**Visit note: window for a vacuum port**

The customer runs optics benches round small high-vacuum chambers. They need a viewport: a closed port that passes light in or out and carries their optics. Forecast is 600 a year, in lots of about 100.

**Chamber side.** It bolts to a CF40 port (ISO 3669-2):
- 69.85 to 70 mm across and 12.7 to 13 mm thick
- six 6.7 mm holes on a 58.7 mm circle
- gasket recess 48.3 mm, inner floor 1.2 mm deep
- knife tip on 41.9 mm, 0.65 mm under the face, outer flank 20°

Each bolt needs room for a wrench 13 mm across, with the optics' rods fitted.

**Light.** 250 nm to 4 µm, through at least 17 mm clear.

**Vacuum.** 1.3e-8 mbar inside, 1 bar outside, bakes at 150 °C.

**Window changes.** Users change the window several times a year, from outside, with hand tools and without opening the copper seal. They hold 1 inch discs, 25.4 mm across and 4.9 to 5.15 mm thick. Polished faces must not touch metal. Nobody should have to line up a mark when refitting.

**Leak testing.** Helium must reach every vacuum seal with the viewport mounted.

**Optics side.** Nothing may stand more than 8 mm proud of the flange's outer face. It must take:
- a 1.035 inch-40 lens tube
- four 6 mm cage rods on a 30 mm square, with 4-40 studs up to 5 mm long
- accessories with four 2-56 screws on a 33.3 mm circle at 0, 120, 180 and 300° from a port bolt, and two 1.6 mm pins on 31 mm at 60 and 240°

**Maker.** A turning and milling shop for vacuum parts. There is no case for casting or forging tools. Its small boring bars cut narrow grooves in an end face no deeper than 1 mm.

# The design

## What the port and the air ask for

The chamber side is fixed by CF40. The free choices are the window, its seal, what holds it, and how the optics fit between six port bolts.

The air pushes the window inwards. With a seal about 22.4 mm across, the load is 0.101 N/mm² × π/4 × 22.4² = 40 N. That is small. The harder demands are window discs that vary by 0.25 mm, repeated changes by users, and the 8 mm height limit.

## Holding a window that users can change

| Choice | Taken | Alternative, and why it loses |
|---|---|---|
| Window joint | clamped on rubber | Brazed: the user cannot change it |
| Number of rings | two, one on each face | One: a polished face rests on metal, and the 0.25 mm spread moves its squeeze by 14% of the cord, against 7% each for two |
| Window position | sunk in the flange | On the outer face: the 5.7 mm window space adds to a 6.4 mm cap, 12.1 mm against 8 |
| Clamp | flat cap, six screws | One large threaded ring: it stops at any angle, so the rod studs could not enter holes in the flange |
| Cap outline | 48.5 mm with six scallops | Plain round: the wrench limits it to 45.7 mm, which leaves 0.2 mm outside the cage threads |

Sapphire suits the light range. Fused silica absorbs before 4 µm; calcium fluoride passes it but is soft and sensitive to heat shock. For a 5 mm disc supported at the ring, the bending stress is about 1.23 × 0.101 × (11.2/5)² = 0.6 MPa, which is very low for sapphire.

## Squeeze set by metal, not by torque

The cap lands flat on the flange, so machined depths set the squeeze and extra torque only loads the metal joint.

- The rings are 20.35 × 1.78 mm FKM. Each lies in a groove 1.0 mm deep, the shop's limit, between diameters of 20.6 and 25.6 mm.
- The window space is 5.7 mm deep. A 5 mm window leaves 0.35 mm to metal on each side and squeezes each cord to 1.35 mm, or 24%.
- Windows of 4.9 and 5.15 mm give about 21 and 28%.
- The cord fills 2.49 / (2.5 × 1.35) = 74% of its space.
- The inner wall of each groove stretches its ring by 1%. In the flange it also stops the air from pushing the ring into the bore. In the cap it carries the ring during assembly.

Both rings have the same diameter, so the clamp does not bend the window.

## A pocket that does not jam the disc

The pocket is 25.6 mm, 0.2 mm over the window. Steel expands more than sapphire, so baking adds play.

A full-depth wall could jam a tilted disc: its 4.6 mm straight edge has a diagonal of 25.8 mm. The outer 2.5 mm therefore opens to 29 mm, with a 0.5 mm lead-in below. The guiding wall then meets at most 2.7 mm of the edge above the land, with a diagonal of 25.54 mm. The wide mouth also leaves 1.8 mm beside the window for tweezers.

## Screws, rods and wrenches on one small face

Six M3 × 8 countersunk screws sit on a 37 mm circle, midway between the port bolts. Their holes are inside the gasket circle, so they are blind: drilled 8.5 mm, with 3.0 mm of steel left above the recess floor. About 4.2 mm of full thread engages, 1.4 diameters.

At 0.5 N m each screw pulls about 0.5 / (0.25 × 0.003) = 670 N, or 4,000 N for six. The rings push back with an estimated 280 N at most, still to be measured.

The cage is turned 15° from the bolts. In line with a bolt, a rod would leave only a 10.3 mm circle for the wrench. At 15° all four rods leave 14.8 mm. The scallops leave 16.3 mm.

The rods seat on a brim 3 mm high. A 5 mm stud therefore projects 2 mm below the cap, into blind holes 2.5 mm deep. Twelve such holes, every 30°, accept the studs in all six positions of the cap, so no mark is needed.

The lens tube thread is at the top of the bore, above a relief 1.3 mm high. The crown ends at 6.4 mm.

## Paths for helium

Two grooves, 2 mm wide and 0.75 mm deep, run from the flange's rim into the gasket recess and stop short of the knife edge. Under the cap, two grooves join the space round the window to two opposite accessory holes. Helium goes in at one and out at the other, past the lower ring.

## Pieces and how they are made

| Piece | Material | Process | What it asks of the shape |
|---|---|---|---|
| Flange | stainless steel 304L | turned from a sawn slug in two chuckings, milled, drilled, passivated | pocket and ring groove in one chucking, knife edge and recess in the other; a foot 0.9 mm wide at the recess wall for the tool; 0.2 mm corner radii |
| Cap | aluminium 6061-T6 | turned from bar on a stub, milled, tapped, stub faced off, tumbled, anodised black | relief behind the fine thread; hollows larger than the cutter |
| Window | sapphire, 25.4 × 5 mm, uncoated | bought | bevelled edges |
| O-rings, 2 | FKM | bought | stock size |
| Screws, 6 | stainless steel 304, blackened | bought, ISO 10642 | 90° seats |

Only the flange, the lower ring and the window see vacuum. The cap can therefore be anodised aluminium, which is quick to mill and reflects little visible stray light. The flange is not tumbled, which would blunt the knife edge.

## Assembly

1. Stretch one ring onto the land under the cap.
2. Lay the flange air side up, and put the other ring in its groove.
3. Lower the window into the pocket.
4. Lower the cap with its scallops at the bolt holes.
5. Run in the six screws, then tighten them crosswise until the cap sits on the flange.
6. Test with helium.

## Check against the brief

| Target | Verdict |
|---|---|
| CF40 port | Met: 69.85 mm across, 12.7 mm thick, with the standard holes, recess and knife edge |
| Wrench, 13 mm | Met: 14.8 mm beside the rods |
| 250 nm to 4 µm | Met: sapphire passes about 0.2 to 5 µm |
| 17 mm clear | Met: 19 mm |
| 1.3e-8 mbar | Not shown yet: each unit gets a helium test, but the gas that the FKM gives off and lets through must be worked out against the chamber's pumping speed |
| 150 °C bake | Not met as specified: within FKM's usual range, but ordinary 304L keeps only about 0.75 × 170 = 128 MPa of yield against an estimated 175 MPa; the order must call for the stronger bar named below |
| Discs of 4.9 to 5.15 mm, no metal contact | Met: 0.275 mm each side with the thickest; an estimated 0.1 mm is left with cord and depths at their limits too |
| Change from outside, no mark | Met, once any cage rods and accessories are off: six screws, copper seal untouched, any of six positions |
| Helium to both seals | Met by the two pairs of grooves |
| 8 mm height | Met: 6.4 mm |
| Lens tube, cage, accessories | Met on position and thread sizes, with thread fit after anodising to be tested; the pin holes are drawn at the pins' own 1.6 mm and must be enlarged for clearance |
| 600 a year, no casting or forging tools, grooves to 1 mm | Met: both made pieces are cut from stock, and the ring grooves are 1.0 mm deep |

Weak spots still open:

- With cord, window and depths all at their limits, squeeze runs from about 16 to 32% and the groove fills to about 86%. If 16% leaks after a bake, the cord or depth limits must tighten.
- The bolted flange is estimated to reach 175 MPa, and 304L loses about a quarter of its yield at 150 °C. To keep 205 MPa in the bake, bar must be certified to 275 MPa yield at room temperature, which may cost more, and the estimate needs a test.
- The metal between a cage hole's countersink and the nearest screw seat thins to about 0.1 mm at brim level. The rod's shoulder also overhangs that seat and the scallop. A smaller screw seat would help; the load the rods may carry must be worked out before release.
- Four screws cannot be lifted out until the cage rods are removed.
- The lens tube thread is only 2.1 mm long, including its chamfer; its safe load needs a sum too.
- Stainless screws in stainless threads may gall over many window changes; they need a plating or anti-seize that stands the bake.
- A scratch across the knife edge or ring groove scraps the flange; transit covers and soft-tipped tweezers have yet to be specified.

design.py (build123d, millimetres) builds the pieces and their assembly, and ends with product, the parts list, where each made piece names the folder of its shop programs. Its other words: order: each copy with the way it comes from, and how far; stands: false if it is held, hung or bolted down; mounted: what a wall, door or bench holds; part_of: the larger machine; yearly: how many are made in a year; spec: the ratings, loads, sizes and flows of such a product.

FILE: design.py
"""CF40 viewport: a sapphire window clamped between two O-rings by a screwed cap."""
from math import radians, sqrt, tan

from build123d import *


# Flange. Its air face is z = 0; its vacuum face is CF40 to ISO 3669-2.
FLANGE_D, FLANGE_T, RIM_CHAMFER = 69.85, 12.7, 1
BOLTS, BOLT_CIRCLE, BOLT_HOLE = 6, 58.7, 6.7
EDGE_BREAK = 0.25
RECESS_D, RECESS_DEPTH = 48.3, 1.2  # CF40 gasket recess
KNIFE_D, KNIFE_DEPTH = 41.9, 0.65  # CF40 knife edge
KNIFE_SLOPE, KNIFE_BACK = 20, 30  # its flanks, from the face and from the axis
TROUGH_W = 0.9  # flat foot of the outer flank at the recess wall, clear of the gasket
ROOT_R = 0.2  # outer corners of the trough and of the seal's groove
LEAK_W, LEAK_DEPTH = 2, 0.75  # two leak-test grooves
FACE_BREAK = 0.2  # edges of the recess and the leak-test grooves; small, so that the wall centres the gasket
APERTURE = 19
FLARE = 2.4  # 45 degree mouth on the vacuum side

# Window, a 1 inch optic, and its AS568-019 rings
WINDOW_D, WINDOW_T, WINDOW_BEVEL = 25.4, 5, 0.2
RING_ID, RING_CORD, RING_SQUEEZED = 20.35, 1.78, 1.35  # 24% squeeze, 21 to 28% on windows of 4.9 to 5.15
POCKET_D = 25.6  # centres the window; outer wall of both ring grooves
MOUTH_D, MOUTH_DEPTH, LEAD_IN = 29, 2.5, 0.5  # room for tweezers; the wall below is too short to wedge in
GROOVE_ID, GROOVE_DEPTH = 20.6, 1  # the inner wall stretches the ring 1% and backs it against the air
LAND_BREAK = 0.2  # lead-in of the lands that the rings slip over

# Screws, ISO 10642 M3 x 8, midway between the bolts
SCREW_CIRCLE, SCREW_START = 37, 180 / BOLTS
HEAD_D, KEY, COUNTERBORE_D = 6.72, 2, 8.3
SCREW_D, SCREW_L, SCREW_HOLE, KEY_DEPTH, TIP_CHAMFER = 3, 8, 3.4, 1.3, 0.3
SCREW_CORE, TAPPED_DEPTH, DRILLED_DEPTH = 2.5, 7, 8.5  # blind, so that they cannot leak
SCREW_RELIEF = 1.3  # plain mouth for the thread's run-out under the head

# Cap. Its underside is z = 0.
CAP_D, CAP_H, BRIM_H, BRIM_R = 48.5, 6.4, 3, 0.5
CROWN_D, CONE_D = 35.8, 46.8
SCALLOP_R, SCALLOP_CIRCLE, SCALLOP_BLEND = 9.5, 61.4, 1
LIP_CHAMFER = 1.7
TUBE_D, TUBE_PITCH, TUBE_MOUTH = 26.29, 0.635, 27  # 1.035"-40 lens tube thread
RELIEF_D, RELIEF_W = 26.6, 1.3
CAGE_SIDE, CAGE_START = 30, 15  # 30 mm optical cage
CAGE_D, CAGE_PITCH, CAGE_MOUTH = 2.845, 0.635, 3.2  # 4-40 UNC
STUD_HOLE, STUD_DEPTH = SCREW_HOLE, 2.5  # blind room in the flange for the rods' studs
ROD_SEAT_D, INNER_BLEND, OUTER_BLEND = 6.4, 1, 0.5
MOUNT_CIRCLE, MOUNT_ANGLES = 33.3, (0, 120, 180, 300)
MOUNT_D, MOUNT_PITCH, MOUNT_MOUTH = 2.184, 0.454, 2.6  # 2-56 UNC
PIN_CIRCLE, PIN_ANGLES, PIN_D = 31, (60, 240), 1.6
PIN_DEPTH = 4  # the pin holes are blind, the tapped holes go through
VENT_W, VENT_DEPTH = 2, 0.5  # two leak-test grooves for the window seal

CAGE_CIRCLE = CAGE_SIDE * sqrt(2)
HEAD_TOP = BRIM_H - (COUNTERBORE_D - HEAD_D) / 2
WINDOW_GAP = RING_SQUEEZED - GROOVE_DEPTH
POCKET_DEPTH = WINDOW_T + 2 * WINDOW_GAP
SEAT_DEPTH = POCKET_DEPTH + GROOVE_DEPTH  # within 0.025, as is the cap's groove; Ra 0.8, circular lay
KNIFE_ROOT_D = KNIFE_D - 2 * (RECESS_DEPTH - KNIFE_DEPTH) * tan(radians(KNIFE_BACK))
KNIFE_FOOT_D = RECESS_D - 2 * TROUGH_W
WALL_DEPTH = KNIFE_DEPTH + (KNIFE_FOOT_D - KNIFE_D) / 2 * tan(radians(KNIFE_SLOPE))


def on_circle(diameter, angles):
    return [Vector(diameter / 2, 0).rotate(Axis.Z, angle) for angle in angles]


BOLT_ANGLES = range(0, 360, 360 // BOLTS)
BOLT_PLACES = on_circle(BOLT_CIRCLE, BOLT_ANGLES)
SCALLOP_PLACES = on_circle(SCALLOP_CIRCLE, BOLT_ANGLES)
SCREW_PLACES = on_circle(SCREW_CIRCLE, [SCREW_START + angle for angle in BOLT_ANGLES])
CAGE_PLACES = on_circle(CAGE_CIRCLE, range(CAGE_START, 360, 90))
STUD_PLACES = on_circle(CAGE_CIRCLE, range(CAGE_START, 360, 180 // BOLTS))
MOUNT_PLACES = on_circle(MOUNT_CIRCLE, MOUNT_ANGLES)
PIN_PLACES = on_circle(PIN_CIRCLE, PIN_ANGLES)


def make_flange():
    with BuildPart() as flange:
        with BuildSketch():
            Circle(FLANGE_D / 2)
            Circle(APERTURE / 2, mode=Mode.SUBTRACT)
        extrude(amount=-FLANGE_T)
        chamfer(flange.edges().filter_by(GeomType.CIRCLE).group_by(SortBy.RADIUS)[-1], RIM_CHAMFER)
        # Bolt holes
        with Locations(BOLT_PLACES):
            Hole(BOLT_HOLE / 2)
        chamfer(flange.edges(Select.LAST).filter_by(GeomType.CIRCLE), EDGE_BREAK)
        # Window pocket with its wide mouth, and the seal's groove
        with BuildSketch(Plane.XZ) as pocket:
            Polygon((0, 0), (0, -POCKET_DEPTH), (GROOVE_ID / 2, -POCKET_DEPTH), (GROOVE_ID / 2, -SEAT_DEPTH),
                    (POCKET_D / 2, -SEAT_DEPTH), (POCKET_D / 2, -MOUTH_DEPTH - LEAD_IN),
                    (POCKET_D / 2 + LEAD_IN, -MOUTH_DEPTH), (MOUTH_D / 2, -MOUTH_DEPTH), (MOUTH_D / 2, -EDGE_BREAK),
                    (MOUTH_D / 2 + EDGE_BREAK, 0), align=None)
            fillet(pocket.vertices().group_by(Axis.Y)[0].sort_by(Axis.X)[-1], ROOT_R)
        revolve(mode=Mode.SUBTRACT)
        land = flange.faces().filter_by(Plane.XY).sort_by_distance((0, 0, -POCKET_DEPTH))[0]
        chamfer(land.edges(), LAND_BREAK)
        # Gasket recess, knife edge and flared mouth
        with BuildSketch(Plane.XZ) as recess:
            with Locations((0, -FLANGE_T)):
                Polygon((0, 0), (RECESS_D / 2 + FACE_BREAK, 0), (RECESS_D / 2, FACE_BREAK),
                        (RECESS_D / 2, WALL_DEPTH), (KNIFE_FOOT_D / 2, WALL_DEPTH),
                        (KNIFE_D / 2, KNIFE_DEPTH), (KNIFE_ROOT_D / 2, RECESS_DEPTH),
                        (APERTURE / 2 + FLARE, RECESS_DEPTH), (APERTURE / 2, RECESS_DEPTH + FLARE),
                        (0, RECESS_DEPTH + FLARE), align=None)
            fillet(recess.vertices().sort_by_distance((RECESS_D / 2, WALL_DEPTH - FLANGE_T))[0], ROOT_R)
        revolve(mode=Mode.SUBTRACT)
        # Leak-test grooves, from the rim into the recess, clear of the knife edge
        with BuildSketch(Plane.XY.offset(-FLANGE_T)):
            Rectangle(LEAK_W, FLANGE_D)
            Circle((KNIFE_D + RECESS_D) / 4, mode=Mode.SUBTRACT)
        extrude(amount=LEAK_DEPTH, mode=Mode.SUBTRACT)
        chamfer(flange.edges().filter_by(Axis.Y).group_by(Axis.Z)[0], FACE_BREAK)
        # Blind tapped holes for the cap
        with Locations(SCREW_PLACES):
            CounterBoreHole(SCREW_D / 2, SCREW_HOLE / 2, SCREW_RELIEF, TAPPED_DEPTH)
            Hole(SCREW_CORE / 2, DRILLED_DEPTH)
        # Cage rod studs find a hole in each of the cap's six positions
        with Locations(STUD_PLACES):
            Hole(STUD_HOLE / 2, STUD_DEPTH)
    return flange.part


def cap_outline():
    """Scallops leave room for the flange bolts' washers and a wrench."""
    with BuildSketch() as outline:
        Circle(CAP_D / 2)
        with Locations(SCALLOP_PLACES):
            Circle(SCALLOP_R, mode=Mode.SUBTRACT)
        fillet(outline.vertices().group_by(SortBy.DISTANCE, tol_digits=3)[-1], SCALLOP_BLEND)
    return outline.sketch


def cap_hollows():
    """Counterbores, scallops and the cage rod seats that blend into both, above the brim."""
    with BuildSketch(Plane.XY.offset(BRIM_H)) as hollows:
        with Locations(SCREW_PLACES):
            Circle(COUNTERBORE_D / 2)
        with Locations(SCALLOP_PLACES):
            Circle(SCALLOP_R)
        with Locations(CAGE_PLACES):
            Circle(ROD_SEAT_D / 2)
        cusps = hollows.vertices(Select.LAST).group_by(SortBy.DISTANCE, tol_digits=3)
        for ring, radius in zip(cusps, (INNER_BLEND, OUTER_BLEND)):
            fillet([hollows.vertices().sort_by_distance(cusp)[0] for cusp in ring], radius)
    return hollows.sketch


def make_cap():
    with BuildPart() as cap:
        with BuildSketch(Plane.XZ) as section:
            Polygon((APERTURE / 2, 0), (CAP_D / 2, 0), (CAP_D / 2, BRIM_H), (CONE_D / 2, BRIM_H),
                    (CROWN_D / 2, CAP_H), (TUBE_MOUTH / 2, CAP_H), (TUBE_D / 2, CAP_H - (TUBE_MOUTH - TUBE_D) / 2),
                    (TUBE_D / 2, BRIM_H), (APERTURE / 2 + LIP_CHAMFER, BRIM_H),
                    (APERTURE / 2, BRIM_H - LIP_CHAMFER), align=None)
            fillet(section.vertices().group_by(Axis.X)[-1].sort_by(Axis.Y)[-1], BRIM_R)
            with Locations((0, BRIM_H + RELIEF_W / 2)):
                Rectangle(RELIEF_D, RELIEF_W, mode=Mode.SUBTRACT)
        revolve()
        extrude(cap_outline(), CAP_H, mode=Mode.INTERSECT)
        # Groove of the cushion ring
        with BuildSketch():
            Circle(POCKET_D / 2)
            Circle(GROOVE_ID / 2, mode=Mode.SUBTRACT)
        extrude(amount=GROOVE_DEPTH, mode=Mode.SUBTRACT)
        chamfer(cap.edges().filter_by(GeomType.CIRCLE).sort_by_distance((GROOVE_ID / 2, 0, 0))[0], LAND_BREAK)
        # Helium reaches the window seal through two opposite accessory holes
        with BuildSketch():
            SlotCenterToCenter(MOUNT_CIRCLE, VENT_W)
            Circle((GROOVE_ID + POCKET_D) / 4, mode=Mode.SUBTRACT)
        extrude(amount=VENT_DEPTH, mode=Mode.SUBTRACT)
        # Screw heads sink below the seats of the cage rods
        extrude(cap_hollows(), CAP_H, mode=Mode.SUBTRACT)
        with Locations((0, 0, BRIM_H)):
            with Locations(SCREW_PLACES):
                CounterSinkHole(SCREW_HOLE / 2, COUNTERBORE_D / 2, counter_sink_angle=90)
            with Locations(CAGE_PLACES):
                CounterSinkHole(CAGE_D / 2, CAGE_MOUTH / 2, counter_sink_angle=90)
        # Tapped holes and pin holes for accessories on the crown
        with Locations((0, 0, CAP_H)):
            with Locations(MOUNT_PLACES):
                CounterSinkHole(MOUNT_D / 2, MOUNT_MOUTH / 2, counter_sink_angle=90)
            with Locations(PIN_PLACES):
                Hole(PIN_D / 2, PIN_DEPTH)
    return cap.part


def make_window():
    with BuildPart() as window:
        Cylinder(WINDOW_D / 2, WINDOW_T)
        chamfer(window.edges().filter_by(GeomType.CIRCLE), WINDOW_BEVEL)
    return window.part


def make_o_ring():
    with BuildPart() as ring:
        Torus((RING_ID + RING_CORD) / 2, RING_CORD / 2)  # drawn free, neither stretched nor squeezed
    return ring.part


def make_screw():
    # The head is drawn out to its theoretical sharp edge
    with BuildPart() as screw:
        with BuildSketch(Plane.XZ):
            Polygon((0, 0), (0, -SCREW_L), (SCREW_D / 2, -SCREW_L), (SCREW_D / 2, (SCREW_D - HEAD_D) / 2),
                    (HEAD_D / 2, 0), align=None)
        revolve()
        chamfer(screw.edges().sort_by(Axis.Z)[0], TIP_CHAMFER)
        with BuildSketch():
            RegularPolygon(KEY / 2, 6, major_radius=False)
        extrude(amount=-KEY_DEPTH, mode=Mode.SUBTRACT)
    return screw.part


AXIS_HEIGHT = FLANGE_D / 2
AIR_SIDE, VACUUM_SIDE = [0, -1, 0], [0, 1, 0]

if __name__ == "__main__":
    upright = Location((0, 0, AXIS_HEIGHT), (90, 0, 0))
    middle = upright * Pos(Z=-POCKET_DEPTH / 2)
    ring_offset = (WINDOW_T + RING_SQUEEZED) / 2
    o_ring, screw = make_o_ring(), make_screw()
    assembly = Compound(children=[
        upright * make_flange(),  # Flange-1
        middle * Pos(Z=-ring_offset) * o_ring,  # O-ring-1
        middle * make_window(),  # Window-1
        middle * Pos(Z=ring_offset) * o_ring,  # O-ring-2
        upright * make_cap(),  # Cap-1
        *[upright * Pos(place.X, place.Y, HEAD_TOP) * screw for place in SCREW_PLACES],  # Screw
    ])

product = {
    "name": "CF40 sapphire viewport",
    "yearly": 600,
    "pieces": {
        "Flange": {"folder": "flange", "material": "stainless steel 304L", "finish": "stainless steel"},
        "Cap": {"folder": "cap", "material": "aluminium 6061-T6", "finish": "black anodised"},
        "Window": {"bought": f"sapphire window {WINDOW_D} x {WINDOW_T}, uncoated", "material": "sapphire",
                   "finish": "clear", "grams": 10},
        "O-ring": {"bought": f"ORING {RING_ID}x{RING_CORD}", "material": "rubber FKM", "finish": "black rubber"},
        "Screw": {"bought": f"ISO10642 M{SCREW_D}x{SCREW_L}", "material": "stainless steel 304",
                  "finish": "blackened steel"},
    },
    "order": [
        # The outer ring is stretched onto the cap's land, which carries it down centred
        {"group": "cap", "steps": [{"put": ["Cap-1"]}, {"put": ["O-ring-2"], "from": VACUUM_SIDE, "travel": 20}]},
        {"put": ["Flange-1"]},
        *[{"put": [copy], "from": AIR_SIDE, "travel": 20} for copy in ("O-ring-1", "Window-1", "@cap")],
        {"put": [f"Screw-{n + 1}" for n in range(BOLTS)], "from": AIR_SIDE, "travel": 20},
    ],
    "stands": False,
    "mounted": ["Flange-1"],  # on the chamber's port, with a copper gasket and six bolts that are sold apart
    "part_of": "vacuum chamber",
    "spec": {
        "mates": [["Flange-1", "CF40 flange", [0, FLANGE_T, AXIS_HEIGHT], [0, 1, 0]],
                  ["Cap-1", "1.035-40"], ["Cap-1", f"holes {CAGE_SIDE}"]],
        "vacuum": ["Flange-1", "O-ring-1", "Window-1"],
        "mbar": 1.3e-8,
        "bake_c": 150,
        "loads": [{"on": "Window-1", "newtons": 40, "way": [0, 1, 0]}],  # the atmosphere within the seal
        "size": [FLANGE_D, FLANGE_T + CAP_H, FLANGE_D],
        "grams": 330,
    },
}
